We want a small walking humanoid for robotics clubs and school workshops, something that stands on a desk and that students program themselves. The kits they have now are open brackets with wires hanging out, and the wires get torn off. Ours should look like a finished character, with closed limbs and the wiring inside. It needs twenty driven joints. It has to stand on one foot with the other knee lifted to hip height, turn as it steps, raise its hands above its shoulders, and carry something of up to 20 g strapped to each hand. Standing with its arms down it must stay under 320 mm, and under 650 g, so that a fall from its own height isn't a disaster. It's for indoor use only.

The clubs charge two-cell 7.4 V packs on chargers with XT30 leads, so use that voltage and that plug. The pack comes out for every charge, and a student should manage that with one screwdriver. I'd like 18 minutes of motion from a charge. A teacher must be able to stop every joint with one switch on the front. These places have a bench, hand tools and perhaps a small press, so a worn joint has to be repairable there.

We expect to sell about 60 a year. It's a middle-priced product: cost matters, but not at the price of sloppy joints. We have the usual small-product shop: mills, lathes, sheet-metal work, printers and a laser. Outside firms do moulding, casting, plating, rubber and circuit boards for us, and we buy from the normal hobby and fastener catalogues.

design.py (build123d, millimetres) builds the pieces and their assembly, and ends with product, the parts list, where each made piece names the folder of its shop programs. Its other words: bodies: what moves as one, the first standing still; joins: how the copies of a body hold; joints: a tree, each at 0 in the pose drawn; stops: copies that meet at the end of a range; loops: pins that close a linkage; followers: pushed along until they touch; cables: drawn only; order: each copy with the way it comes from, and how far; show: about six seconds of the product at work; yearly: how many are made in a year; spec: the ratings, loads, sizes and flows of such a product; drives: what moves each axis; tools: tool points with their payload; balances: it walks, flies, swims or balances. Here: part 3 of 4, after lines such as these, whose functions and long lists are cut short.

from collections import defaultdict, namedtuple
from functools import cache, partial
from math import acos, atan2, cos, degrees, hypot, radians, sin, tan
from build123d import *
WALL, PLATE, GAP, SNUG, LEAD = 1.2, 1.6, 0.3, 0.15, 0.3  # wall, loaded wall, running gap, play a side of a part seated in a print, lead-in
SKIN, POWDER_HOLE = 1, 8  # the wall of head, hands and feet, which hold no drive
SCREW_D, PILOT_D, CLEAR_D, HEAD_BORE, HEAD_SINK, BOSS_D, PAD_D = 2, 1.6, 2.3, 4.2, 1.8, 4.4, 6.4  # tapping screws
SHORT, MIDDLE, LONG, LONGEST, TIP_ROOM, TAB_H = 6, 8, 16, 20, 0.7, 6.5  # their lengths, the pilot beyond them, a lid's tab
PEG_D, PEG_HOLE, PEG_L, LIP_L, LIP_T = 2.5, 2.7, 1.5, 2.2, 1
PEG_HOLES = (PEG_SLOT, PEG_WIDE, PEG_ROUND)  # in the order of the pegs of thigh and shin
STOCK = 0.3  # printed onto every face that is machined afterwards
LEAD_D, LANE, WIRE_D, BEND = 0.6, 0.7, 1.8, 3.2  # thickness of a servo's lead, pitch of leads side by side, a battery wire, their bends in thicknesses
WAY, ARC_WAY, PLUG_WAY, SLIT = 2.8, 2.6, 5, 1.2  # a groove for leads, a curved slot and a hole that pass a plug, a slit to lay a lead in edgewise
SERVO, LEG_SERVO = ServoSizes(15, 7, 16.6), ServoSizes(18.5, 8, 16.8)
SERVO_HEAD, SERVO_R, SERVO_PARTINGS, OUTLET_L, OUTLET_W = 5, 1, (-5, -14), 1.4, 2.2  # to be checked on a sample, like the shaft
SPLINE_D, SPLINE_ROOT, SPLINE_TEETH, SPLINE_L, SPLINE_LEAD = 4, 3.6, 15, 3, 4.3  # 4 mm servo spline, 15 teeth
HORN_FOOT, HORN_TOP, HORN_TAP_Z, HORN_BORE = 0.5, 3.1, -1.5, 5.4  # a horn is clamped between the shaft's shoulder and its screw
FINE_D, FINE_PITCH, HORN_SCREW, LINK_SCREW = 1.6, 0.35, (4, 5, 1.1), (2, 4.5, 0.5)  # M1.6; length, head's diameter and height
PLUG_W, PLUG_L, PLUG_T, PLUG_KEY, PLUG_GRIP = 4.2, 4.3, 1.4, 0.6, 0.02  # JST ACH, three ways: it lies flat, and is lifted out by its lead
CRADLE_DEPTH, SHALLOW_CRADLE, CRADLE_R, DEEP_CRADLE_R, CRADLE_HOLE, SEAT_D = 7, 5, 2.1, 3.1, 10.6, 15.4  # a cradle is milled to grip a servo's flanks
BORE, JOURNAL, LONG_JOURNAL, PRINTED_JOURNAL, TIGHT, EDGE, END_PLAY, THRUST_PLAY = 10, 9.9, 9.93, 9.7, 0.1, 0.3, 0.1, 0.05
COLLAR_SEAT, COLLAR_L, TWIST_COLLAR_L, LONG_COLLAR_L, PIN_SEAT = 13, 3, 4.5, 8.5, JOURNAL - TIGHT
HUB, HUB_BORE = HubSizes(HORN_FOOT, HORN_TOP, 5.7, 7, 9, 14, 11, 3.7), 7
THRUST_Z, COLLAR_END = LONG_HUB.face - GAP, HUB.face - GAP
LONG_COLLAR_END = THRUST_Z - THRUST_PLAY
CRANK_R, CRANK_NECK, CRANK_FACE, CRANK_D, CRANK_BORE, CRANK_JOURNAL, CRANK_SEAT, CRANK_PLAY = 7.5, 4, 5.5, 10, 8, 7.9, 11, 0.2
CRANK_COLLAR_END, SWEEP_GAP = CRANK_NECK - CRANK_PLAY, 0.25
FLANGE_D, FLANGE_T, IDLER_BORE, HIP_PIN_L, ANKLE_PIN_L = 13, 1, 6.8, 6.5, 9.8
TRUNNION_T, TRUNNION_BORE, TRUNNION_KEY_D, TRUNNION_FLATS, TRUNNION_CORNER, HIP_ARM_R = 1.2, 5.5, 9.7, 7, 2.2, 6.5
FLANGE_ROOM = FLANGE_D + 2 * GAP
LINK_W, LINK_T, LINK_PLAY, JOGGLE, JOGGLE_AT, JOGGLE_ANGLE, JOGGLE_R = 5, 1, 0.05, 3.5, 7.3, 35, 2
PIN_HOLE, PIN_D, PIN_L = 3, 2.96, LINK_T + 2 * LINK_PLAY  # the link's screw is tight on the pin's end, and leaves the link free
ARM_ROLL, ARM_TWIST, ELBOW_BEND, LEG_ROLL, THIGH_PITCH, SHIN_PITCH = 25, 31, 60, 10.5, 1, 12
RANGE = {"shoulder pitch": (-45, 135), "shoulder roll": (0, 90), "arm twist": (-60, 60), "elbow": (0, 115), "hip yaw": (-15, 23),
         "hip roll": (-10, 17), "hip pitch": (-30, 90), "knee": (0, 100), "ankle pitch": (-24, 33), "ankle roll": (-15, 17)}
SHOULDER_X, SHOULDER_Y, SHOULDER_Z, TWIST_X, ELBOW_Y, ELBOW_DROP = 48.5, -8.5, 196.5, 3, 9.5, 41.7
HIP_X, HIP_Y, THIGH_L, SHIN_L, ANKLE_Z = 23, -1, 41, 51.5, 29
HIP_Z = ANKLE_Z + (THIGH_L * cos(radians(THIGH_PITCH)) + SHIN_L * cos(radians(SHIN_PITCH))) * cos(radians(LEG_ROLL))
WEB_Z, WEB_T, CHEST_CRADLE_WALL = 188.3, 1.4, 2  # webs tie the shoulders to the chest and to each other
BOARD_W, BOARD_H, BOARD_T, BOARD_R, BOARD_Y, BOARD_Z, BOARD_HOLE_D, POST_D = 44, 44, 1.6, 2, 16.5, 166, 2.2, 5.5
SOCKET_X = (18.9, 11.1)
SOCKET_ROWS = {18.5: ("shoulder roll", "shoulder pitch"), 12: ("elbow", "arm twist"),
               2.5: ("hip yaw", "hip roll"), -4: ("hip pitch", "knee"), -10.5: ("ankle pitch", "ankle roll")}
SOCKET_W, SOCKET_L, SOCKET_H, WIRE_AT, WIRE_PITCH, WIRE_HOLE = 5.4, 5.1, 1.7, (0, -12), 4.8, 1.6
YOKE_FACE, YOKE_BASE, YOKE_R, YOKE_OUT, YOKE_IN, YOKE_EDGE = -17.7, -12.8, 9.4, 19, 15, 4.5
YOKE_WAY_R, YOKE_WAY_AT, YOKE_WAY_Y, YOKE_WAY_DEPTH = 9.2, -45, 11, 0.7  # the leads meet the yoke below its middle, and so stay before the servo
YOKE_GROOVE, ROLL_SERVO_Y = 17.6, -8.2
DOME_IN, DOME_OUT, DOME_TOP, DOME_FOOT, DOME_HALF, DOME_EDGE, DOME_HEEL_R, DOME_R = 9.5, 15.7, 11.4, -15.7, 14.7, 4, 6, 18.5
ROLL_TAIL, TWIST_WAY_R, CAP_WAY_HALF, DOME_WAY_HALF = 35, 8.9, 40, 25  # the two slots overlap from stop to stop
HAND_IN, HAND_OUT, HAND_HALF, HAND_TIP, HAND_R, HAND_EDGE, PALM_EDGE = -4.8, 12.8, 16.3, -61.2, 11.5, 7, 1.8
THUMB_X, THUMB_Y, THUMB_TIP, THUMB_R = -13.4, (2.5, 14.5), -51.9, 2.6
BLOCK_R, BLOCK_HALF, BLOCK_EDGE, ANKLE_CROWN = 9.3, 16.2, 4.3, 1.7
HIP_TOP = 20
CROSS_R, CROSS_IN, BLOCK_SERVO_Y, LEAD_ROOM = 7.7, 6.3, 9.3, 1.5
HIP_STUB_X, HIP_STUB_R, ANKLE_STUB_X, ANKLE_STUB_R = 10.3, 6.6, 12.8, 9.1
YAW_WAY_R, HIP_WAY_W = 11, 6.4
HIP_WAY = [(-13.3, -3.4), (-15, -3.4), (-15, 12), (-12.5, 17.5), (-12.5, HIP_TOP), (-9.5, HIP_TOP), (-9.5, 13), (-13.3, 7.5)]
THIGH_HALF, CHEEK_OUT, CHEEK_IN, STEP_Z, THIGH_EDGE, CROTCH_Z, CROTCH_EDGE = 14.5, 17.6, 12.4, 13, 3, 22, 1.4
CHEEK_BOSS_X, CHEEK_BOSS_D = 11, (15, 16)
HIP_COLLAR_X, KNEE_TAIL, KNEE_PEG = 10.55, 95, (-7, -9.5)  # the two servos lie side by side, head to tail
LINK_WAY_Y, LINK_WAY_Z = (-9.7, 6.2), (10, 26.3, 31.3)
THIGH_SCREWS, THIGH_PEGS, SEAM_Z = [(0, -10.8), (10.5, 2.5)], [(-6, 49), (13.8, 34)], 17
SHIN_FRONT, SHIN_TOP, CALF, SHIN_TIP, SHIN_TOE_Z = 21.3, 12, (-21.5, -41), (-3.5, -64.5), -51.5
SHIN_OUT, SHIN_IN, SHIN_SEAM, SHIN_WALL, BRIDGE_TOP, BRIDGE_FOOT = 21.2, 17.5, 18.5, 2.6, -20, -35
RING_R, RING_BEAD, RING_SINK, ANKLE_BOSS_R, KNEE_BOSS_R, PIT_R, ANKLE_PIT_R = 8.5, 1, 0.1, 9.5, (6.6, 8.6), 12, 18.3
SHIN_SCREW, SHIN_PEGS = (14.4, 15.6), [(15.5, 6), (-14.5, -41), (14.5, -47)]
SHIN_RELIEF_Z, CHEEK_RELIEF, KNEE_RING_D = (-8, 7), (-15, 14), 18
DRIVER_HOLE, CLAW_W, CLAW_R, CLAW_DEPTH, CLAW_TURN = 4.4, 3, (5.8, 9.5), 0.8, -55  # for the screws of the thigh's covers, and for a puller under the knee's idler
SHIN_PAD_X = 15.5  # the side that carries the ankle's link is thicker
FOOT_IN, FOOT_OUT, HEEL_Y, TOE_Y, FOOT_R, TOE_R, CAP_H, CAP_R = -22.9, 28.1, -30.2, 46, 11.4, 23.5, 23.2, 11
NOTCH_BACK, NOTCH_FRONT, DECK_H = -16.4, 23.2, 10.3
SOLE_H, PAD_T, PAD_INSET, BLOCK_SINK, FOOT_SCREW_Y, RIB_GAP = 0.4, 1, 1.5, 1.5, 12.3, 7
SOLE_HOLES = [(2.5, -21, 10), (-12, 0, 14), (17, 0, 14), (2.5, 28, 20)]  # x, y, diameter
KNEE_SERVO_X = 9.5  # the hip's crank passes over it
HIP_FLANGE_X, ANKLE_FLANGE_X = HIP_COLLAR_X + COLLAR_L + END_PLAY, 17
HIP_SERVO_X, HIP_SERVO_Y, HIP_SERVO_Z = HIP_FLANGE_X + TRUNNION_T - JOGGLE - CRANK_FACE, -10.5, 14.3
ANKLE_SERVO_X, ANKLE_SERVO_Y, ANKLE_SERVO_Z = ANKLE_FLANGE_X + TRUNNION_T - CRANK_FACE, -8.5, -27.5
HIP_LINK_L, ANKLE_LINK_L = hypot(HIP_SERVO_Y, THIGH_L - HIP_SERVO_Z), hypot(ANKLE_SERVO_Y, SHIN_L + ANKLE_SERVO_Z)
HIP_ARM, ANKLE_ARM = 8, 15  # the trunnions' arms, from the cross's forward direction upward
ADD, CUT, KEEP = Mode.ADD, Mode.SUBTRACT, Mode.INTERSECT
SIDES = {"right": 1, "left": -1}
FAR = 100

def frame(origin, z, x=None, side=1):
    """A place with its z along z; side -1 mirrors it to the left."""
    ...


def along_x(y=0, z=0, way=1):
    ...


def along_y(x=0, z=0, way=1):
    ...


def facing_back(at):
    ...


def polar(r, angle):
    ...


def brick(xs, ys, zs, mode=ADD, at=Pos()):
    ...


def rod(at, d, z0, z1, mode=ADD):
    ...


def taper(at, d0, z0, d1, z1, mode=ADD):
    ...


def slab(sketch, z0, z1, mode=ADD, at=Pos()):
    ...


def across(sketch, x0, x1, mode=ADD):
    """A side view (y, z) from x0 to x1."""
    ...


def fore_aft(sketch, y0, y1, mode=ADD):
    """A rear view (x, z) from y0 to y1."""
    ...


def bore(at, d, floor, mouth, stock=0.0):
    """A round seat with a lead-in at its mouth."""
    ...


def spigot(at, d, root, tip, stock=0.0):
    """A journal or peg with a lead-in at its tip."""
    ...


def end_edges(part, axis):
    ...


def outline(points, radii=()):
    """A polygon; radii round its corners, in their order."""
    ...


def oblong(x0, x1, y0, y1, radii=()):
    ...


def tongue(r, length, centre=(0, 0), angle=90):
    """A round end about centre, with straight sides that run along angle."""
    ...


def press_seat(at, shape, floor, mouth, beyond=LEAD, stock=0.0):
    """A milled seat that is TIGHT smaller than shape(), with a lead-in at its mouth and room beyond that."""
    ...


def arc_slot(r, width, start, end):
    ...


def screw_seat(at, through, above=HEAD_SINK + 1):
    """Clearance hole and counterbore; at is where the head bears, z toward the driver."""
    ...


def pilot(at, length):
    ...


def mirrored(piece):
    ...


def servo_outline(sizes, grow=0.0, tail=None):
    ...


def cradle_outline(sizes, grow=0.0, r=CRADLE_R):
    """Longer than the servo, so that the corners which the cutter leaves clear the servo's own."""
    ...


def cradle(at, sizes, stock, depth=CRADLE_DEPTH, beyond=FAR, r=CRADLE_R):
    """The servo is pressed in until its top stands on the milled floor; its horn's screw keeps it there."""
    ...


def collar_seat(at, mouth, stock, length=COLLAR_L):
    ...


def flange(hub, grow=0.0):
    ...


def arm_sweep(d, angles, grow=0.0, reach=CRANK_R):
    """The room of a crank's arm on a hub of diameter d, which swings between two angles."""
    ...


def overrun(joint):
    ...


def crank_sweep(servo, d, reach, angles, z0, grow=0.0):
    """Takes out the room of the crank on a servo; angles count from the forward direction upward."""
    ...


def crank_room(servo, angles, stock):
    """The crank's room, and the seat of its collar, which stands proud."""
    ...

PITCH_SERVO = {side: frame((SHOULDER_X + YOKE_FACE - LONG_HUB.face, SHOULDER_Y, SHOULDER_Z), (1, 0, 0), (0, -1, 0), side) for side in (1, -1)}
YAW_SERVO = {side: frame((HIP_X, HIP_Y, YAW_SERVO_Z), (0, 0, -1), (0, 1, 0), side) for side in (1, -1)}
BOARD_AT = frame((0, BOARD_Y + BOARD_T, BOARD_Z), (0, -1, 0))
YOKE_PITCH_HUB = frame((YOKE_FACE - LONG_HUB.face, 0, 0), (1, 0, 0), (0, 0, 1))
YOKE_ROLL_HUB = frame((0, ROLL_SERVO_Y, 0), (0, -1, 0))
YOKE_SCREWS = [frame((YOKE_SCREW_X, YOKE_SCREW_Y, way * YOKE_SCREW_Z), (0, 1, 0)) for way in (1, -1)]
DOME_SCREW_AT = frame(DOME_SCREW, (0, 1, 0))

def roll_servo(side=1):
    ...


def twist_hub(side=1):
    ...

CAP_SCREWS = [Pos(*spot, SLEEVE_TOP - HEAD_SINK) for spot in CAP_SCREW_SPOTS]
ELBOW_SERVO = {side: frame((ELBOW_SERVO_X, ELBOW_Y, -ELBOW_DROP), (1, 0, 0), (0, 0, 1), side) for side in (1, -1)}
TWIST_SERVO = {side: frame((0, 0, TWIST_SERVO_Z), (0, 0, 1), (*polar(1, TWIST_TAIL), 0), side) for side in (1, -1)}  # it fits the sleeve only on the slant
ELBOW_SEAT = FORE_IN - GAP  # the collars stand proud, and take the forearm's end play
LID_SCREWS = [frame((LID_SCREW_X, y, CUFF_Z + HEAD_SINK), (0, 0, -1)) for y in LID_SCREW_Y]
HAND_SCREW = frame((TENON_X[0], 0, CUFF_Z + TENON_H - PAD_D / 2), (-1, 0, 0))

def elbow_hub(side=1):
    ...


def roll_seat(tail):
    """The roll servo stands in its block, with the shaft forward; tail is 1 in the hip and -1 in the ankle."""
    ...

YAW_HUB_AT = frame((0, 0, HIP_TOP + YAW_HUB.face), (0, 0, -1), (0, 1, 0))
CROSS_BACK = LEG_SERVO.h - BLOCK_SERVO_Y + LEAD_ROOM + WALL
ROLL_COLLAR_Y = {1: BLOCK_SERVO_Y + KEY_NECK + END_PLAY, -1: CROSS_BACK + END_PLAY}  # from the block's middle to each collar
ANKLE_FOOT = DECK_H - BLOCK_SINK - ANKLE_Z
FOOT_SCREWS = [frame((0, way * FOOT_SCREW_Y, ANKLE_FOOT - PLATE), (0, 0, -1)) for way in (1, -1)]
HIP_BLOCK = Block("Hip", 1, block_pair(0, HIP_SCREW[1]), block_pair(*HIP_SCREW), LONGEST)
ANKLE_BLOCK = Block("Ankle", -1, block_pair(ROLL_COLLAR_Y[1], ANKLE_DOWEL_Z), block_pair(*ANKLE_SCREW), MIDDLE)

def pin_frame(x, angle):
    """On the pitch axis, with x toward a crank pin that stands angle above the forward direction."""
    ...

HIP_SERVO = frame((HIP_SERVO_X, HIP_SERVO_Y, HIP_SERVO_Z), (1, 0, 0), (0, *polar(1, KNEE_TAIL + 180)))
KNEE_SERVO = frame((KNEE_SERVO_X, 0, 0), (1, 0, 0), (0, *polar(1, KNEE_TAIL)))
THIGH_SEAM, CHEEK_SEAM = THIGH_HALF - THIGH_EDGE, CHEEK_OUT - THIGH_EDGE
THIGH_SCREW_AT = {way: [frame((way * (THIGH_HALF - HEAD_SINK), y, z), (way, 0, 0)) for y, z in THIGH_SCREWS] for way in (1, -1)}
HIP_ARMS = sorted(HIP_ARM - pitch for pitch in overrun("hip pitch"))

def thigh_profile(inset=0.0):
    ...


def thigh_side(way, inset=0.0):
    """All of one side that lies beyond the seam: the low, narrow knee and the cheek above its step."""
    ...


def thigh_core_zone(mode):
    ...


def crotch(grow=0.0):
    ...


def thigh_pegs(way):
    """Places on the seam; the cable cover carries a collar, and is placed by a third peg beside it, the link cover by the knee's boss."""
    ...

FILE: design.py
@cache
def make_thigh(stock=0.0):
    link_x, crank_floor = HIP_SERVO_X + CRANK_FACE - SWEEP_GAP, KNEE_SERVO_X - STOCK - HIP_SERVO_X
    foot, bend, top = LINK_WAY_Z
    with BuildPart() as room:  # open to the cable side
        across(thigh_profile(WALL), -CHEEK_SEAM, THIGH_SEAM - WALL)
        fore_aft(crotch(WALL), -FAR, FAR, CUT)
        brick((-FAR, FAR), (-FAR, FAR), (CROTCH_Z + CHEEK_IN / 2, FAR), CUT)
        for servo in (HIP_SERVO, KNEE_SERVO):
            slab(cradle_outline(LEG_SERVO, PLATE), -CRADLE_DEPTH, FAR, CUT, servo)
        brick((link_x - WALL, FAR), (-FAR, LINK_WAY_Y[1] + WALL), (foot - WALL, FAR), CUT)
        rod(KNEE_SERVO, SEAT_D, -WALL, FAR, CUT)
        for y, z in THIGH_SCREWS:
            across(tongue(BOSS_D / 2, FAR, (y, z), 0 if y else -90), -FAR, FAR, CUT)
        across(tongue(BOSS_D / 2, FAR, KNEE_PEG, 225), -FAR, BOSS_D - THIGH_SEAM, CUT)
    with BuildPart() as thigh:
        across(thigh_profile(), -CHEEK_SEAM, CHEEK_SEAM)
        fore_aft(crotch(), -FAR, FAR, CUT)
        fillet([edge for edge in thigh.edges() if edge.center().Z > CROTCH_Z - 1 and abs(edge.center().X) < CHEEK_IN + 0.1
                and not (edge.geom_type == GeomType.LINE and abs(edge.center().Y) < 1)], CROTCH_EDGE)
        for way in (1, -1):
            brick((way * THIGH_SEAM, way * FAR), (-FAR, FAR), (-FAR, SEAM_Z), CUT)
        add(room.part, mode=CUT)
        for way in (1, -1):
            hip, mouth = along_x(0, THIGH_L, way), HIP_FLANGE_X - SWEEP_GAP
            taper(hip, CHEEK_BOSS_D[0], CHEEK_BOSS_X, CHEEK_BOSS_D[1], CHEEK_IN)
            bore(hip, COLLAR_SEAT, 0, mouth, stock)
            if way > 0:
                slab(arm_sweep(FLANGE_ROOM, HIP_ARMS, reach=HIP_ARM_R), mouth, FAR, CUT, hip)
            else:
                rod(hip, FLANGE_ROOM + 2 * SWEEP_GAP, mouth, FAR, CUT)
            for peg in thigh_pegs(way):
                spigot(peg, PEG_D, 0, PEG_L)
            for screw in THIGH_SCREW_AT[way]:
                pilot(screw, MIDDLE)
        rod(HIP_SERVO, CRANK_BORE + 2 * SWEEP_GAP, -STOCK, crank_floor, CUT)  # room for the crank
        crank_sweep(HIP_SERVO, CRANK_BORE, HIP_ARM_R, HIP_ARMS, crank_floor)
        rod(along_x(), SEAT_D, THIGH_SEAM, THIGH_HALF)  # the knee's collar sits in the same piece as its servo
        rod(KNEE_SERVO, CRADLE_HOLE, -WALL, FAR, CUT)
        collar_seat(along_x(), THIGH_HALF, stock)
        for servo in (HIP_SERVO, KNEE_SERVO):
            cradle(servo, LEG_SERVO, stock)
        fore_aft(outline([(link_x, foot), (link_x, bend), (CHEEK_SEAM, top), (CHEEK_SEAM, foot)]), *LINK_WAY_Y, CUT)  # for the link
    return thigh.part


def peg_outline(hole, grow=0.0):
    length, width = (size + 2 * grow for size in hole)
    with BuildSketch() as sketch:
        if length > width:
            SlotOverall(length, width, rotation=90)
        else:
            Circle(width / 2)
    return sketch.sketch


def peg_hole(at, hole, face=0):
    slab(peg_outline(hole), face, face + PEG_L + GAP, CUT, at)


def idler_keepers(z, flange):
    """Leaves two pads in a cable cover's room, which keep an idler in its seat, on either side of the cable."""
    for way in (1, -1):
        brick((-FAR, -flange), (way * (IDLER_BORE / 2 + 1), way * FLANGE_D / 2), (z - WAY, z + WAY), CUT)


def thigh_cover(way, stock=0.0):
    with BuildPart() as room:
        add(thigh_side(way, WALL))
        for peg, hole in zip(thigh_pegs(way), PEG_HOLES):
            slab(peg_outline(hole, WALL), -FAR, FAR, CUT, peg)
        for y, z in THIGH_SCREWS:
            across(tongue(PAD_D / 2, FAR, (y, z), 0 if y else -90), -FAR, FAR, CUT)
        if way < 0:
            rod(along_x(), SEAT_D, -FAR, FAR, CUT)
            idler_keepers(THIGH_L, HIP_FLANGE_X + FLANGE_T + GAP)
    with BuildPart() as cover:
        add(thigh_side(way))
        add(room.part, mode=CUT)
        thigh_core_zone(CUT)
        if way < 0:
            rod(along_x(way=way), SEAT_D, THIGH_SEAM - WALL, THIGH_SEAM)  # the collar's shoulder
            rod(along_x(way=way), CRADLE_HOLE, THIGH_SEAM - WALL, THIGH_SEAM, CUT)
            slab(servo_outline(LEG_SERVO, GAP), -THIGH_SEAM - HIP_SERVO_X, 0, CUT, HIP_SERVO)
            collar_seat(along_x(way=way), THIGH_HALF, stock)
        else:  # room for the knee's boss, and for the head of the trunnion's link screw
            _, head_d, head_h = LINK_SCREW
            rod(along_x(), SEAT_D + 2 * SNUG, 0, FAR, CUT)
            slab(arc_slot(HIP_ARM_R, head_d + 2 * GAP, *HIP_ARMS), CHEEK_SEAM, HIP_FLANGE_X + TRUNNION_T + PIN_L + head_h + SWEEP_GAP, CUT, along_x(0, THIGH_L))
        for peg, hole in zip(thigh_pegs(way), PEG_HOLES):
            peg_hole(peg, hole)
        for screw in THIGH_SCREW_AT[way]:
            screw_seat(screw, WALL)
    return cover.part


@cache
def make_thigh_link_cover():
    return thigh_cover(1)


@cache
def make_thigh_cable_cover(stock=0.0):
    return thigh_cover(-1, stock)


# ---------------------------------------------------------------- shin

ANKLE_SERVO = frame((ANKLE_SERVO_X, ANKLE_SERVO_Y, ANKLE_SERVO_Z), (1, 0, 0), (0, 1, 0))
ANKLE_AXIS, ANKLE_ARMS = along_x(0, -SHIN_L), [ANKLE_ARM + pitch for pitch in overrun("ankle pitch")]
KNEE_HUB = frame((KNEE_SERVO_X, 0, 0), (1, 0, 0), (0, 1, 0))
SHIN_SCREW_AT = {way: frame((way * SHIN_SCREW[0], SHIN_SCREW[1], BRIDGE_FOOT + HEAD_SINK), (0, 0, -1)) for way in (1, -1)}
SHIN_TAB_FOOT = BRIDGE_FOOT + HEAD_SINK + WALL
ANKLE_COLLAR_END = ANKLE_FLANGE_X - END_PLAY


def shin_profile(inset=0.0):
    """Five sides; the top and the calf run into an arc about the knee."""
    touch = polar(SHIN_TOP, degrees(atan2(CALF[1], CALF[0])) - degrees(acos(SHIN_TOP / hypot(*CALF))))
    with BuildSketch() as profile:
        with BuildLine():
            Polyline(touch, CALF, SHIN_TIP, (SHIN_FRONT, SHIN_TOE_Z), (SHIN_FRONT, SHIN_TOP), (0, SHIN_TOP))
            TangentArc((0, SHIN_TOP), touch, tangent=(-1, 0))
        make_face()
        if inset:
            offset(amount=-inset)
    return profile.sketch


def shin_form(inset=0.0):
    with BuildPart() as form:
        across(shin_profile(inset), inset - SHIN_OUT, SHIN_OUT - inset)
        front = form.edges().filter_by(Axis.X).group_by(Axis.Y)[-1].sort_by(Axis.Z)[-1]
        fillet(end_edges(form, Axis.X) + [front], SHIN_OUT - SHIN_SEAM - inset)
    return form.part


def knee_pit(grow=0.0):
    return oblong(-FAR, SHIN_FRONT - SHIN_WALL + grow, BRIDGE_TOP - grow, FAR, (0, PIT_R + grow))


def ankle_pit(grow=0.0):
    with BuildSketch() as pit:
        add(oblong(-FAR, FAR, -FAR, BRIDGE_FOOT + grow))
        with Locations((0, -SHIN_L)):
            Circle(ANKLE_PIT_R + grow)
    return pit.sketch


def ankle_link_sweep(grow=0.0):
    """Side view of the strip that the ankle's link sweeps between its two pins."""
    slant = degrees(atan2(-ANKLE_SERVO_Y, SHIN_L + ANKLE_SERVO_Z))
    near = min(polar(CRANK_R, angle - slant)[0] for angle in ANKLE_ARMS)
    half = LINK_W / 2 + SWEEP_GAP + grow
    return Pos(0, -SHIN_L) * Rot(0, 0, slant) * oblong(near - half, CRANK_R + half, 0, ANKLE_LINK_L)


def cheek_relief(grow=0.0):
    """Side view of where the thigh's cheeks pass between the shin's sides, with the knee fully bent."""
    y, z = CHEEK_RELIEF
    return Rot(0, 0, RANGE["knee"][1]) * oblong(y - grow, FAR, z - grow, FAR)


@cache
def make_shin(stock=0.0):
    y, mouth = SHIN_SCREW[1], ANKLE_FLANGE_X - SWEEP_GAP
    with BuildPart() as room:  # in the bridge
        across(shin_profile(WALL), -FAR, FAR)
        across(knee_pit(WALL), -FAR, FAR, CUT)
        across(ankle_pit(WALL), -FAR, FAR, CUT)
        brick((-FAR, FAR), (-FAR, FAR), (BRIDGE_TOP + PIT_R / 2, FAR), CUT)
        brick((ANKLE_SERVO_X - CRADLE_DEPTH, FAR), (-FAR, ANKLE_SERVO_Y + LEG_SERVO.tail + DEEP_CRADLE_R), (-FAR, FAR), CUT)
        for way in (1, -1):
            brick((way * (SHIN_SCREW[0] - PAD_D / 2), way * FAR), (y - PAD_D / 2, y + PAD_D / 2), (-FAR, SHIN_TAB_FOOT), CUT)
    with BuildPart() as pads:  # behind the link's room, and behind the reliefs for the thigh
        across(ankle_link_sweep(2 * WALL), SHIN_PAD_X, SHIN_SEAM)
        for d, axis in ((FLANGE_ROOM, ANKLE_AXIS), (CRANK_SEAT + 2 * LEAD, along_x(ANKLE_SERVO_Y, ANKLE_SERVO_Z))):
            slab(arm_sweep(d, ANKLE_ARMS, WALL), SHIN_PAD_X, SHIN_SEAM, at=axis)
        across(shin_profile(), -FAR, FAR, KEEP)
    with BuildPart() as backing:
        for way in (1, -1):
            across(cheek_relief(WALL), way * SHIN_SEAM, way * (CHEEK_OUT + GAP + SHIN_SEAM - SHIN_IN))
        across(shin_profile(WALL + GAP), -FAR, FAR, KEEP)
    with BuildPart() as shin:
        add(shin_form())
        brick((-SHIN_SEAM, SHIN_SEAM), (-FAR, FAR), (-FAR, FAR), KEEP)
        across(knee_pit(), -SHIN_IN, SHIN_IN, CUT)
        across(ankle_pit(), -SHIN_IN, SHIN_IN, CUT)
        add(room.part, mode=CUT)
        add(pads.part)
        add(backing.part)
        across(cheek_relief(), -CHEEK_OUT - GAP, CHEEK_OUT + GAP, CUT)
        brick((-THIGH_HALF, THIGH_HALF), (0, SHIN_FRONT - WALL), SHIN_RELIEF_Z, CUT)
        for way in (1, -1):
            knee, ankle = along_x(way=way), along_x(0, -SHIN_L, way)
            taper(knee, 2 * KNEE_BOSS_R[0], THIGH_HALF + GAP, 2 * KNEE_BOSS_R[1], SHIN_IN)
            rod(ankle, 2 * ANKLE_BOSS_R, ANKLE_STUB_X + GAP, SHIN_IN)
            rod(ankle, CRADLE_HOLE, 0, FAR, CUT)
            bore(ankle, COLLAR_SEAT, ANKLE_COLLAR_END - COLLAR_L, mouth, stock)
            for y, z in SHIN_PEGS:
                spigot(along_x(y, z, way), PEG_D, SHIN_SEAM, SHIN_SEAM + PEG_L)
            screw_seat(SHIN_SCREW_AT[way], WALL)
        rod(along_x(0, -SHIN_L, -1), FLANGE_ROOM + 2 * SWEEP_GAP, mouth, FAR, CUT)
        rod(along_x(), KNEE_RING_D, SHIN_IN, SHIN_SEAM + LEAD)
        rod(KNEE_HUB, JOURNAL + 2 * SNUG, 0, FAR, CUT)
        press_seat(KNEE_HUB, partial(flange, HUB), HUB.neck, HUB.end + LEAD, stock=stock)
        bore(along_x(way=-1), PIN_SEAT, 0, SHIN_IN, stock)
        rod(along_x(way=-1), FLANGE_ROOM, SHIN_IN, FAR, CUT)
        for way in (1, -1):  # a puller's claws reach under the idler's flange
            brick((CLAW_DEPTH - SHIN_IN, -FAR), [way * r for r in CLAW_R], (-CLAW_W / 2, CLAW_W / 2), CUT, Rot(CLAW_TURN, 0, 0))
        for spot in THIGH_SCREWS:  # with the knee straight, a driver reaches the screws of the thigh's covers
            rod(along_x(*spot), DRIVER_HOLE, -FAR, FAR, CUT)
        cradle(ANKLE_SERVO, LEG_SERVO, stock, r=DEEP_CRADLE_R)
        crank_room(ANKLE_SERVO, ANKLE_ARMS, stock)
        slab(arm_sweep(FLANGE_ROOM, ANKLE_ARMS), mouth, FAR, CUT, ANKLE_AXIS)
        across(ankle_link_sweep(), ANKLE_FLANGE_X + TRUNNION_T - SWEEP_GAP, FAR, CUT)
    return shin.part


def shin_cover(way):
    x, y = SHIN_SCREW
    with BuildPart() as room:
        add(shin_form(WALL))
        for spot, hole in zip(SHIN_PEGS, PEG_HOLES):
            slab(peg_outline(hole, WALL), -FAR, FAR, CUT, along_x(*spot))
        if way < 0:
            idler_keepers(0, SHIN_SEAM + GAP)
            idler_keepers(-SHIN_L, SHIN_SEAM)
    with BuildPart() as tab:  # it goes in before the pegs, and has a lead-in
        brick((way * (x - BOSS_D / 2), way * (SHIN_OUT - WALL / 2)), (y - BOSS_D / 2, y + BOSS_D / 2), (SHIN_TAB_FOOT, SHIN_TAB_FOOT + TAB_H))
        chamfer(tab.faces().sort_by(Axis.X)[min(0, way)].edges(), 2 * LEAD)
    with BuildPart() as cover:
        add(shin_form())
        add(room.part, mode=CUT)
        brick((way * SHIN_SEAM, way * FAR), (-FAR, FAR), (-FAR, FAR), KEEP)
        with Locations(along_x(way=way) * Pos(0, 0, SHIN_OUT - RING_SINK)):
            Torus(RING_R, RING_BEAD)
        add(tab.part)
        pilot(SHIN_SCREW_AT[way], SHORT)
        for spot, hole in zip(SHIN_PEGS, PEG_HOLES):
            peg_hole(along_x(*spot, way), hole, SHIN_SEAM)
    return cover.part


@cache
def make_shin_link_cover():
    return shin_cover(1)


@cache
def make_shin_cable_cover():
    return shin_cover(-1)


# ---------------------------------------------------------------- foot, drawn for the right side

PAD_TOP = PAD_T - ANKLE_Z


def foot_plan(inset=0.0):
    return oblong(FOOT_IN + inset, FOOT_OUT - inset, HEEL_Y + inset, TOE_Y - inset, [r - inset for r in (FOOT_R, FOOT_R, TOE_R, FOOT_R)])


def foot_form(inset, bottom):
    with BuildPart() as form:
        slab(foot_plan(inset), bottom, CAP_H - ANKLE_Z - inset)
        fillet(form.faces().sort_by(Axis.Z)[-1].edges(), CAP_R - inset)
        brick((-FAR, FAR), (NOTCH_BACK - inset, NOTCH_FRONT + inset), (DECK_H - ANKLE_Z - inset, FAR), CUT)
    return form.part


def block_plan(grow):
    return oblong(-BLOCK_R - grow, BLOCK_R + grow, -BLOCK_HALF - grow, BLOCK_HALF + grow, (BLOCK_EDGE + grow,) * 4)


@cache
def make_right_foot():
    with BuildPart() as room:
        add(foot_form(SKIN, PAD_TOP + WALL))
        slab(block_plan(WALL), ANKLE_FOOT - PLATE, DECK_H - ANKLE_Z, CUT)
        for screw in FOOT_SCREWS:
            rod(screw, HEAD_BORE + 2 * WALL, 0, FAR, CUT)
            y = screw.position.Y
            brick((FOOT_IN + RIB_GAP, FOOT_OUT - RIB_GAP), (y - WALL / 2, y + WALL / 2), (-FAR, 0), CUT)
    with BuildPart() as foot:
        add(foot_form(0, SOLE_H - ANKLE_Z))
        add(room.part, mode=CUT)
        slab(block_plan(SNUG), ANKLE_FOOT, 0, CUT)
        slab(foot_plan(PAD_INSET - GAP), -FAR, PAD_TOP, CUT)
        for x, y, size in SOLE_HOLES:  # let the powder out
            rod(Pos(x, y), size, -FAR, PAD_TOP + WALL, CUT)
        for screw in FOOT_SCREWS:
            screw_seat(screw, PLATE, FAR)
    return foot.part


@cache
def make_left_foot():
    return mirrored(make_right_foot())


@cache
def make_sole_pad():
    with BuildPart() as pad:
        slab(foot_plan(PAD_INSET), 0, PAD_T)
        for way in (1, -1):  # for the driver of the foot's screws
            rod(Pos(0, way * FOOT_SCREW_Y), HEAD_BORE, 0, PAD_T, CUT)
    return pad.part


# ---------------------------------------------------------------- the robot, put together

PLACES, BODIES = defaultdict(list), defaultdict(list, torso=[])
JOINS, JOINTS, STOPS, LOOPS, FOLLOWERS, DRIVES, CABLES, TOOLS = [], [], [], [], [], [], [], []
# At 7.4 V: N m and A at stall, degrees a second without load. A third of the stall torque is taken as the rating; all to be checked on a sample
Rating = namedtuple("Rating", "model sizes grams stall amps speed")
RATINGS = {"Servo": Rating("KST X06N", SERVO, 6, 0.165, 0.5, 750), "Leg servo": Rating("KST X08N Plus", LEG_SERVO, 9, 0.46, 1.0, 540)}
LINK_EFFICIENCY, ROLL_EFFICIENCY = 0.75, 0.9  # what the collars and pins of a crank drive leave of it, and the collars of a cross
SCREWS = {length: f"Screw 2x{length}" for length in (SHORT, MIDDLE, LONG, LONGEST)}
STALL_AMPS = {}
X, Y, Z = Vector(1, 0, 0), Vector(0, 1, 0), Vector(0, 0, 1)


def point(at, *xyz):
    return (at * Pos(*xyz)).position


def heading(at, way):
    return point(at, *way) - at.position


def numbers(vector):
    return [round(v, 4) for v in vector]


def place(piece, body, at, *joins):
    PLACES[piece].append(at)
    copy = f"{piece}-{len(PLACES[piece])}"
    BODIES[body].append(copy)
    JOINS.extend([copy, other, how] for other, how in joins)
    return copy


def put(copy, at=None, way=Z, travel=20):
    step = {"put": copy if isinstance(copy, list) else [copy]}
    return step if at is None else {**step, "from": numbers(heading(at, way)), "travel": travel}


def group(name, steps):
    return {"group": name, "steps": steps}


def screws(length, body, seats, at=Pos()):
    return [put(place(SCREWS[length], body, at * seat), at * seat, Z, length + 12) for seat in seats]


COLLARS = {"Collar": COLLAR_L, "Twist collar": TWIST_COLLAR_L, "Long collar": LONG_COLLAR_L, "Crank collar": COLLAR_L}


def collar(body, host, at, mouth, way=Z, kind="Collar"):
    return put(place(kind, body, at * Pos(0, 0, mouth - COLLARS[kind]), (host, "press")), at, way, COLLARS[kind] + 5)


def plug(host, port, kind="Bus"):
    return place(f"{kind} plug", "torso", port, (host, "press"))


def servo(joint, kind, body, seat, hosts, horn_body, horn_at, horn, horn_in=(), share=1):
    """A servo, which is pressed into its hosts, and the steps that fit its horn, which is pressed into the copies named."""
    unit = [place(kind + " case", body, seat, *((host, "press") for host in hosts)), place(kind + " output", horn_body, horn_at)]
    rating = RATINGS[kind]
    peak, STALL_AMPS[joint] = share * rating.stall, rating.amps
    DRIVES.append({"joint": joint, "by": unit, "rated": round(peak / 3, 3), "peak": round(peak, 3), "speed": rating.speed, "brake": False})
    horn_copy = place(horn, horn_body, horn_at, *((host, "press") for host in horn_in))
    screw = place("Horn screw", horn_body, horn_at * Pos(0, 0, SPLINE_L if horn in ("Long hub", "Yaw hub") else HORN_TOP))
    return unit, [put(horn_copy, horn_at, Z, 16), put(screw, horn_at, Z, 16)]


def hinge(name, on, moves, at, axis, limits=None, drawn=0):
    joint = {"name": name, "type": "hinge", "on": on, "moves": moves, "at": numbers(at.position), "axis": numbers(heading(at, axis))}
    JOINTS.append({**joint, "range": [limit - drawn for limit in limits]} if limits else joint)


def along(body, at, *corners, side=1):
    return [(body, point(at, side * x, y, z)) for x, y, z in corners]


def cable(corners, d=LEAD_D, finish="black plastic"):
    """Straight runs from corner to corner, with a bend at each."""
    runs = [(b - a).normalized() for (_, a), (_, b) in zip(corners, corners[1:])]
    through = [(*corners[0], runs[0])]
    for (body, corner), before, after in zip(corners[1:], runs, runs[1:]):
        reach = BEND * d * tan(radians(before.get_angle(after) / 2))
        through += [(body, corner - before * reach, before), (body, corner + after * reach, after)]
    through.append((*corners[-1], runs[-1]))
    CABLES.append({"d": d, "finish": finish, "through": [[body, numbers(spot), numbers(way)] for body, spot, way in through]})


def into_base(body, seat, sizes, run):
    """The end of a servo's lead, which comes to its outlet along the shaft from run under the base."""
    return along(body, seat, *((OUTLET_L / 2 - SERVO_HEAD, 0, z - sizes.h) for z in (-run, OUTLET_L)))


def into_head(body, seat, sizes, run):
    """Likewise, from run before the head."""
    return along(body, seat, *((x - SERVO_HEAD, 0, OUTLET_L / 2 - sizes.h) for x in (-run, OUTLET_L)))


# Each socket's place on the board, and the direction in which its lead leaves
BUS_SOCKETS = {**{f"{hand} {joint}": (side * x, y, 90 - 90 * side) for hand, side in SIDES.items() for y, row in SOCKET_ROWS.items() for x, joint in zip(SOCKET_X, row)},
               **{name: (0, y, 90) for y, name in zip(SOCKET_X, ("radio", "thermistor"))}}
SOCKET_KINDS = {**dict.fromkeys(BUS_SOCKETS, "Bus"), "radio": "Radio", "thermistor": "Thermistor"}


def bus_socket(name):
    x, y, turn = BUS_SOCKETS[name]
    return facing_back(BOARD_AT * Pos(x, y) * Rot(0, 0, turn + 180))


def from_board(name, beyond=2 * LANE):
    """From a plug to beyond the board's edge; an inner socket's lead rises over the outer one. Also gives the place where it ends."""
    x, y, turn = BUS_SOCKETS[name]
    edge, low, high = BOARD_W / 2 - abs(x or y), SOCKET_H - PLUG_T / 2, SOCKET_H + 0.4
    if abs(x or y) == SOCKET_X[0]:
        way = [(PLUG_L / 2, low), (edge + beyond, low)]
    else:
        way = [(PLUG_L / 2, low), (SOCKET_L / 2 + SNUG, low), (SOCKET_L - 0.4, high), (edge + beyond + LANE, high)]
    corners = along("torso", bus_socket(name), *((-u, 0, z) for u, z in way))
    return corners, corners[-1][1]

def arm(hand, side, chest):
    """Gives the steps that put its servo into the chest, and those that build the arm and hang it on."""
    name, piece = lambda part: f"{hand} {part}", lambda part: f"{hand.capitalize()} {part}"
    yoke, dome, upper, fore = map(name, ("yoke", "shoulder", "upper arm", "forearm"))
    yoke_at = Pos(side * SHOULDER_X, SHOULDER_Y, SHOULDER_Z)
    fork_at = yoke_at * Rot(0, 90 - 90 * side, 0)
    dome_at = yoke_at * Rot(0, -side * ARM_ROLL, 0)
    upper_at = dome_at * Pos(side * TWIST_X, 0, 0) * Rot(0, 0, side * ARM_TWIST)
    lug_at = upper_at * Pos(0, ELBOW_Y, -ELBOW_DROP)
    fore_at = lug_at * Rot(ELBOW_BEND, 0, 0) * Pos(0, -ELBOW_Y, 0)
    hinge(name("shoulder pitch"), "torso", yoke, yoke_at, X, RANGE["shoulder pitch"])
    hinge(name("shoulder roll"), yoke, dome, yoke_at, Y * -side, RANGE["shoulder roll"], ARM_ROLL)
    hinge(name("arm twist"), dome, upper, upper_at * Pos(0, 0, DOME_FOOT), Z * side, RANGE["arm twist"], ARM_TWIST)
    hinge(name("elbow"), upper, fore, lug_at, X, RANGE["elbow"], ELBOW_BEND)
    flipped = lambda seats: [frame(seat.position, Plane(seat).z_dir, side=side) for seat in seats]

    fork, cheek = place("Yoke", yoke, fork_at), place("Yoke cheek", yoke, fork_at)
    shoulder, lid = place(piece("shoulder"), dome, dome_at), place(piece("shoulder lid"), dome, dome_at)
    sleeve, cap = place(piece("upper arm"), upper, upper_at), place(piece("arm cap"), upper, upper_at)
    forearm, plate, mitten = (place(piece(part), fore, fore_at) for part in ("forearm", "forearm lid", "hand"))
    TOOLS.append({"on": mitten, "at": numbers(point(fore_at, side * HAND_IN, 0, THUMB_TIP)), "payload_kg": 0.02})

    pitch_at, roll_at, twist_at, elbow_at = PITCH_SERVO[side], dome_at * roll_servo(side), upper_at * TWIST_SERVO[side], upper_at * ELBOW_SERVO[side]
    pitch, pitch_hub = servo(name("shoulder pitch"), "Servo", "torso", pitch_at, [chest], yoke, fork_at * YOKE_PITCH_HUB, "Long hub", [fork])
    roll, roll_hub = servo(name("shoulder roll"), "Servo", dome, roll_at, [shoulder], yoke, fork_at * YOKE_ROLL_HUB, "Hub", [fork])
    twist, twist_hub_steps = servo(name("arm twist"), "Servo", upper, twist_at, [cap], dome, dome_at * twist_hub(side), "Twist hub", [shoulder])
    elbow, elbow_hub_steps = servo(name("elbow"), "Servo", upper, elbow_at, [sleeve], fore, fore_at * elbow_hub(side), "Elbow hub", [forearm])

    def to_shoulder(joint, lane):
        """A loop behind the board lets the chest slide off; from there through the chest's slot, round the yoke and into its hollow journal."""
        start, edge = from_board(name(joint))
        ahead, up = polar(YOKE_WAY_R - lane, YOKE_WAY_AT)
        x, y, z, loop_x, loop_y = 25 - lane, SHOULDER_Y + ahead, WEB_Z - 4 + 2 * lane, 6, 9 + 2 * lane
        face_x, groove_x, groove_y = YOKE_FACE + YOKE_WAY_DEPTH - LANE, YOKE_BASE - 2.6, YOKE_GROOVE - WAY / 2
        in_yoke = [(face_x, ahead, up), (face_x, YOKE_WAY_Y - lane / 2, lane), (groove_x, groove_y, lane), (0, groove_y, lane), (0, 13, lane)]
        return (start + along("torso", Pos(), (abs(edge.X), loop_y, edge.Z), (loop_x, loop_y, z), (loop_x, y, z), (x, y, z), (x, y, SHOULDER_Z + up), side=side)
                + along(yoke, yoke_at, *in_yoke, side=side))

    def to_sleeve(joint, lane, depth):
        """Past the roll servo's flank, and down through the slots of the twist."""
        past = along(dome, roll_at, *((lane, -side * (SERVO.w / 2 + 0.9), z) for z in (-SERVO.h - 1, -CRADLE_DEPTH - 4)))
        down = along(dome, dome_at, *((TWIST_X - TWIST_WAY_R, lane, z) for z in (-7, DOME_FOOT + 1)), side=side)
        return to_shoulder(joint, LANE * (lane > 0)) + past + down + along(upper, upper_at, (*polar(TWIST_WAY_R, 180 - ARM_TWIST - 6 * lane), -depth), side=side)

    start, edge = from_board(name("shoulder pitch"))
    outlet = into_base("torso", pitch_at, SERVO, 2.2)
    x, y, _ = outlet[0][1]
    cable(start + along("torso", Pos(), (edge.X, 13, edge.Z), (x, 6, WEB_Z - 1.5), (x, y, WEB_Z - 1.5)) + outlet)
    cable(to_shoulder("shoulder roll", -LANE) + into_base(dome, roll_at, SERVO, 1))
    head, base, up = into_head(upper, twist_at, SERVO, 0.9), into_base(upper, elbow_at, SERVO, 0.9), heading(upper_at, Z)
    cable(to_sleeve("arm twist", -LANE / 2, 25) + [(upper, head[0][1] + up * 5)] + head)
    cable(to_sleeve("elbow", LANE / 2, 21) + [(upper, base[0][1] + up * 20.5)] + base)

    in_chest = [collar("torso", chest, pitch_at, LONG_COLLAR_END, kind="Long collar"), {"put": pitch, "path": [[-side * (SPLINE_L + GAP), 0, 0], [0, -45, 0]]}]
    capped = group(name("arm cap"), [put(cap), collar(upper, cap, twist_at, COLLAR_END, kind="Twist collar"), put(twist, twist_at, -Z), *twist_hub_steps])
    lower_arm = group(name("lower arm"), [
        put(sleeve), put(elbow, elbow_at, X, 35),
        *(collar(upper, sleeve, lug_at * along_x(way=way), ELBOW_SEAT, kind="Crank collar") for way in (1, -1)), *elbow_hub_steps,
        capped, put("@" + capped["group"], upper_at, Z, 25), *screws(SHORT, upper, flipped(CAP_SCREWS), upper_at),
        put(forearm, fore_at, X * side, 35), put(mitten, fore_at, -Z), *screws(MIDDLE, fore, flipped([HAND_SCREW]), fore_at),
        put(plate, fore_at, X * -side), *screws(SHORT, fore, flipped(LID_SCREWS), fore_at)])
    shut = group(name("shoulder lid"), [put(lid), collar(dome, lid, dome_at * along_y(), DOME_HALF)])
    whole = group(name("arm"), [
        put(shoulder), collar(dome, shoulder, dome_at * along_y(way=-1), DOME_HALF), put(roll, dome_at, Y, 25), *roll_hub,
        lower_arm, put("@" + lower_arm["group"], dome_at, Y, 35), shut, put("@" + shut["group"], dome_at, Y), *screws(MIDDLE, dome, flipped([DOME_SCREW_AT]), dome_at)])
    forked = group(yoke, [put(fork), pitch_hub[0]])
    return in_chest, [forked, put("@" + yoke, fork_at, X), pitch_hub[1], whole, put("@" + whole["group"], fork_at, Y, 90),
                      put(cheek, fork_at, Y), *screws(MIDDLE, yoke, YOKE_SCREWS, fork_at)]


def cross_unit(joint, sizes, body, at, block, block_at):
    """A cross with its roll servo, and the steps that fit out the two pieces of the block and then shut the servo in."""
    cross_copy, seat = place(sizes.name + " cross", body, at), roll_seat(sizes.tail)
    front, rear = (place(f"{sizes.name} block {end}", block, block_at) for end in ("front", "rear"))
    unit, key = servo(joint, "Leg servo", block, block_at * seat, [], body, at * seat, "Roll key", [cross_copy], ROLL_EFFICIENCY)
    dowels = [place("Dowel", block, block_at * spot, (front, "press"), (rear, "press")) for spot in sizes.dowels]
    fitted = lambda piece, way, *more: [group(piece, [put(piece), collar(block, piece, block_at * along_y(way=way), ROLL_COLLAR_Y[way] + COLLAR_L, -Z), *more]),
                                        put("@" + piece, block_at, Y * way, 35)]
    return (cross_copy, [front, rear], group(body, [put(cross_copy), group(joint + " servo", [put(unit), *key]), put(f"@{joint} servo", at, Y, 25)]),
            fitted(rear, -1), fitted(front, 1, put(dowels, block_at, -Y, 8)) + screws(sizes.screw_length, block, sizes.screws, block_at))


def pitch_drive(joint, link, core, seat, crank_at, cross_body, cross_copy, pin_at, idler_at, pieces, reach):
    """Servo, crank and link turn the cross's trunnion; crank and trunnion have the same reach, and stay parallel."""
    crank, trunnion, idler, bar = pieces
    crank_body, bar_body = joint + " crank", joint + " link"
    unit, crank_steps = servo(joint, "Leg servo", link, seat, [core], crank_body, crank_at, crank, share=LINK_EFFICIENCY)
    roots = {crank_body: crank_at * Pos(reach, 0, CRANK_FACE), cross_body: pin_at * Pos(reach, 0, TRUNNION_T)}
    low, high = (point(root, 0, 0, LINK_PLAY) for root in roots.values())
    axis = heading(seat, Z)
    bar_at = frame(low, axis, (high - low) - axis * (high - low).dot(axis))
    hinge(crank_body, link, crank_body, crank_at, Z)
    hinge(bar_body, crank_body, bar_body, bar_at, Z)
    LOOPS.append({"between": [bar_body, cross_body], "at": numbers(high), "axis": numbers(axis)})
    pins = [put(place(trunnion, cross_body, pin_at, (cross_copy, "press")), pin_at), put(place(idler, cross_body, idler_at, (cross_copy, "press")), idler_at)]
    keepers = [put(place("Link screw", body, root * Pos(0, 0, PIN_L)), root) for body, root in roots.items()]
    return [put(unit, seat, -Z, 40), *crank_steps], pins + [put(place(bar, bar_body, bar_at), bar_at)] + keepers


def leg(hand, side, base):
    """Both legs are alike, with their links on +x and their cables on -x; only the feet are handed."""
    name = lambda part: f"{hand} {part}"
    hip, hip_cross, thigh, shin, ankle_cross, foot = map(name, ("hip", "hip cross", "thigh", "shin", "ankle cross", "foot"))
    hip_at = Pos(side * HIP_X, HIP_Y, HIP_Z)
    cross_at = hip_at * Rot(0, -side * LEG_ROLL, 0)
    thigh_at = cross_at * Rot(THIGH_PITCH, 0, 0) * Pos(0, 0, -THIGH_L)
    shin_at = thigh_at * Rot(-THIGH_PITCH - SHIN_PITCH, 0, 0)
    ankle_at = shin_at * Pos(0, 0, -SHIN_L) * Rot(SHIN_PITCH, 0, 0)
    foot_at = ankle_at * Rot(0, side * LEG_ROLL, 0)
    hinge(name("hip yaw"), "torso", hip, hip_at * Pos(0, 0, HIP_TOP), Z * -side, RANGE["hip yaw"])
    hinge(name("hip roll"), hip, hip_cross, hip_at, Y * -side, RANGE["hip roll"], LEG_ROLL)
    hinge(name("hip pitch"), hip_cross, thigh, cross_at, X, RANGE["hip pitch"], THIGH_PITCH)
    hinge(name("knee"), thigh, shin, thigh_at, -X, RANGE["knee"], THIGH_PITCH + SHIN_PITCH)
    hinge(name("ankle pitch"), shin, ankle_cross, ankle_at, X, RANGE["ankle pitch"], SHIN_PITCH)
    hinge(name("ankle roll"), ankle_cross, foot, ankle_at, Y * side, RANGE["ankle roll"], LEG_ROLL)

    thigh_core, shin_core = place("Thigh", thigh, thigh_at), place("Shin", shin, shin_at)
    thigh_covers = {way: place(f"Thigh {kind} cover", thigh, thigh_at) for way, kind in ((1, "link"), (-1, "cable"))}
    shin_covers = {way: place(f"Shin {kind} cover", shin, shin_at) for way, kind in ((1, "link"), (-1, "cable"))}
    shoe = place(f"{hand.capitalize()} foot", foot, foot_at)
    pad = place("Sole pad", foot, foot_at * Pos(0, 0, PAD_T / 2 - ANKLE_Z) * Rot(0, 90 - 90 * side, 0) * Pos(0, 0, -PAD_T / 2), (shoe, "glue"))

    yaw_at, hip_servo, knee_at, ankle_servo = YAW_SERVO[side], thigh_at * HIP_SERVO, thigh_at * KNEE_SERVO, shin_at * ANKLE_SERVO
    hip_crank_at = thigh_at * Pos(0, HIP_SERVO_Y, HIP_SERVO_Z) * pin_frame(HIP_SERVO_X, HIP_ARM - THIGH_PITCH)
    ankle_crank_at = shin_at * Pos(0, ANKLE_SERVO_Y, ANKLE_SERVO_Z) * pin_frame(ANKLE_SERVO_X, ANKLE_ARM + SHIN_PITCH)
    hip_copy, hip_halves, hip_unit, hip_rear, hip_shut = cross_unit(name("hip roll"), HIP_BLOCK, hip_cross, cross_at, hip, hip_at)
    yaw, yaw_hub = servo(name("hip yaw"), "Servo", "torso", yaw_at, [base], hip, hip_at * YAW_HUB_AT, "Yaw hub", hip_halves)
    hip_drive, hip_pins = pitch_drive(name("hip pitch"), thigh, thigh_core, hip_servo, hip_crank_at, hip_cross, hip_copy, cross_at * pin_frame(HIP_FLANGE_X, HIP_ARM),
                                      cross_at * along_x(way=-1) * Pos(0, 0, HIP_FLANGE_X), ("Hip crank", "Hip trunnion", "Short idler", "Hip link"), HIP_ARM_R)
    knee, knee_hub = servo(name("knee"), "Leg servo", thigh, knee_at, [thigh_core], shin, shin_at * KNEE_HUB, "Hub", [shin_core])
    ankle_copy, _, ankle_unit, ankle_rear, ankle_shut = cross_unit(name("ankle roll"), ANKLE_BLOCK, ankle_cross, ankle_at, foot, foot_at)
    ankle_drive, ankle_pins = pitch_drive(name("ankle pitch"), shin, shin_core, ankle_servo, ankle_crank_at, ankle_cross, ankle_copy, ankle_at * pin_frame(ANKLE_FLANGE_X, ANKLE_ARM),
                                          ankle_at * along_x(way=-1) * Pos(0, 0, ANKLE_FLANGE_X), ("Crank", "Ankle trunnion", "Long idler", "Ankle link"), CRANK_R)
    idler_at = shin_at * along_x(way=-1) * Pos(0, 0, SHIN_IN)
    knee_idler = place("Short idler", shin, idler_at, (shin_core, "press"))

    channel, flank, in_thigh, in_shin = (HIP_WAY[0][0] + HIP_WAY[1][0]) / 2, -LEG_SERVO.w / 2 - 1.3, WALL + 0.9 - CHEEK_OUT, -(SHIN_SEAM + SHIN_OUT - WALL) / 2

    def beside_yaw(joint, y):
        """From the board back along the torso's side."""
        start, edge = from_board(name(joint), 3.5)
        z = edge.Z + LANE * (1 if len(start) > 2 else -1) / 2
        return start + along("torso", Pos(), (HIP_X + 5.7, BOARD_Y - 1.2, z), (HIP_X + 5.7, y, z), side=side)

    def to_hip(joint, x, z):
        """Through the floor's slot, down the back of the hip block and into the cross's hollow journal."""
        start = beside_yaw(joint, HIP_Y - SERVO_HEAD)
        return (start + along("torso", hip_at, (x, -YAW_WAY_R, start[-1][1].Z - HIP_Z - 3))
                + along(hip, hip_at, (x, -YAW_WAY_R, 15.5), (x, channel, 10), (x, channel, z), (x, -CROSS_BACK - 0.8, z)))

    def to_thigh(joint, lane):
        """Round the roll servo's base, out through the idler, and down under the cover."""
        return (to_hip(joint, lane - LANE / 2, lane) + along(hip, hip_at, (flank, BLOCK_SERVO_Y - LEG_SERVO.h, lane), (flank, lane, lane))
                + along(thigh, thigh_at, (in_thigh, lane, THIGH_L + lane), (in_thigh, lane, CROTCH_Z + 1)))

    def to_knee(joint, lane, x):
        return to_thigh(joint, lane) + along(thigh, thigh_at, (-12.3, 4.5 + lane, 16.5), (x, 6.5 + lane, 9.5))

    def to_shin(joint, lane):
        """Out through the knee's idler, and down under the cover."""
        y = lane - LANE
        return to_knee(joint, lane, -9.2) + along(thigh, thigh_at, (-9.2, y, 0)) + along(shin, shin_at, (in_shin, y, 0), (in_shin, y, BRIDGE_TOP))

    cable(beside_yaw("hip yaw", 4) + into_base("torso", yaw_at, SERVO, 2))
    cable(to_hip("hip roll", 2 * LANE, -2) + into_base(hip, hip_at * roll_seat(1), LEG_SERVO, 0.4))
    cable(to_thigh("hip pitch", -1.5 * LANE) + into_base(thigh, hip_servo, LEG_SERVO, HIP_SERVO_X - LEG_SERVO.h - in_thigh))
    cable(to_knee("knee", -0.5 * LANE, -8) + into_base(thigh, knee_at, LEG_SERVO, 0.7))
    cable(to_shin("ankle pitch", 0.5 * LANE) + into_base(shin, ankle_servo, LEG_SERVO, ANKLE_SERVO_X - LEG_SERVO.h - in_shin))
    outlet = into_base(foot, foot_at * roll_seat(-1), LEG_SERVO, 0.9)
    cable(to_shin("ankle roll", 1.5 * LANE) + along(shin, shin_at, (in_shin, 0, -SHIN_L)) + along(foot, foot_at, (flank, 0, 0), (flank, BLOCK_SERVO_Y - LEG_SERVO.h - 0.9, 0)) + outlet)

    cable_cover = group(name("thigh cover"), [put(thigh_covers[-1]), collar(thigh, thigh_covers[-1], thigh_at * along_x(way=-1), THIGH_HALF)])
    upper = group(thigh, [
        put(thigh_core), collar(thigh, thigh_core, thigh_at * along_x(), THIGH_HALF),
        *(collar(thigh, thigh_core, thigh_at * along_x(0, THIGH_L, way), HIP_COLLAR_X + COLLAR_L) for way in (1, -1)),
        *hip_drive, put(knee, thigh_at, -X, 30), hip_unit, put("@" + hip_cross, cross_at, Z, 30), *hip_pins,
        put(thigh_covers[1], thigh_at, X), cable_cover, put("@" + cable_cover["group"], thigh_at, -X),
        *(step for seats in THIGH_SCREW_AT.values() for step in screws(MIDDLE, thigh, seats, thigh_at))])
    whole = group(name("leg"), [
        put(shin_core), *(collar(shin, shin_core, shin_at * along_x(0, -SHIN_L, way), ANKLE_COLLAR_END) for way in (1, -1)),
        collar(shin, shin_core, ankle_servo, CRANK_COLLAR_END, kind="Crank collar"), *ankle_drive,
        ankle_unit, put("@" + ankle_cross, shin_at, -Z, 30), *ankle_pins, upper, put("@" + thigh, thigh_at, Z, 35), *knee_hub, put(knee_idler, idler_at),
        *(step for way, cover in shin_covers.items() for step in (put(cover, shin_at, X * way, 25), *screws(SHORT, shin, [SHIN_SCREW_AT[way]], shin_at))),
        *ankle_rear, *ankle_shut, put(shoe, foot_at, -Z, 25), *screws(MIDDLE, foot, FOOT_SCREWS, foot_at), put(pad, foot_at, -Z), *hip_rear])
    return [collar("torso", base, yaw_at, LONG_COLLAR_END, kind="Long collar"), put(yaw, Pos(), Z, 35), *yaw_hub,
            whole, put("@" + whole["group"], Pos(), -Y, 40), *hip_shut]
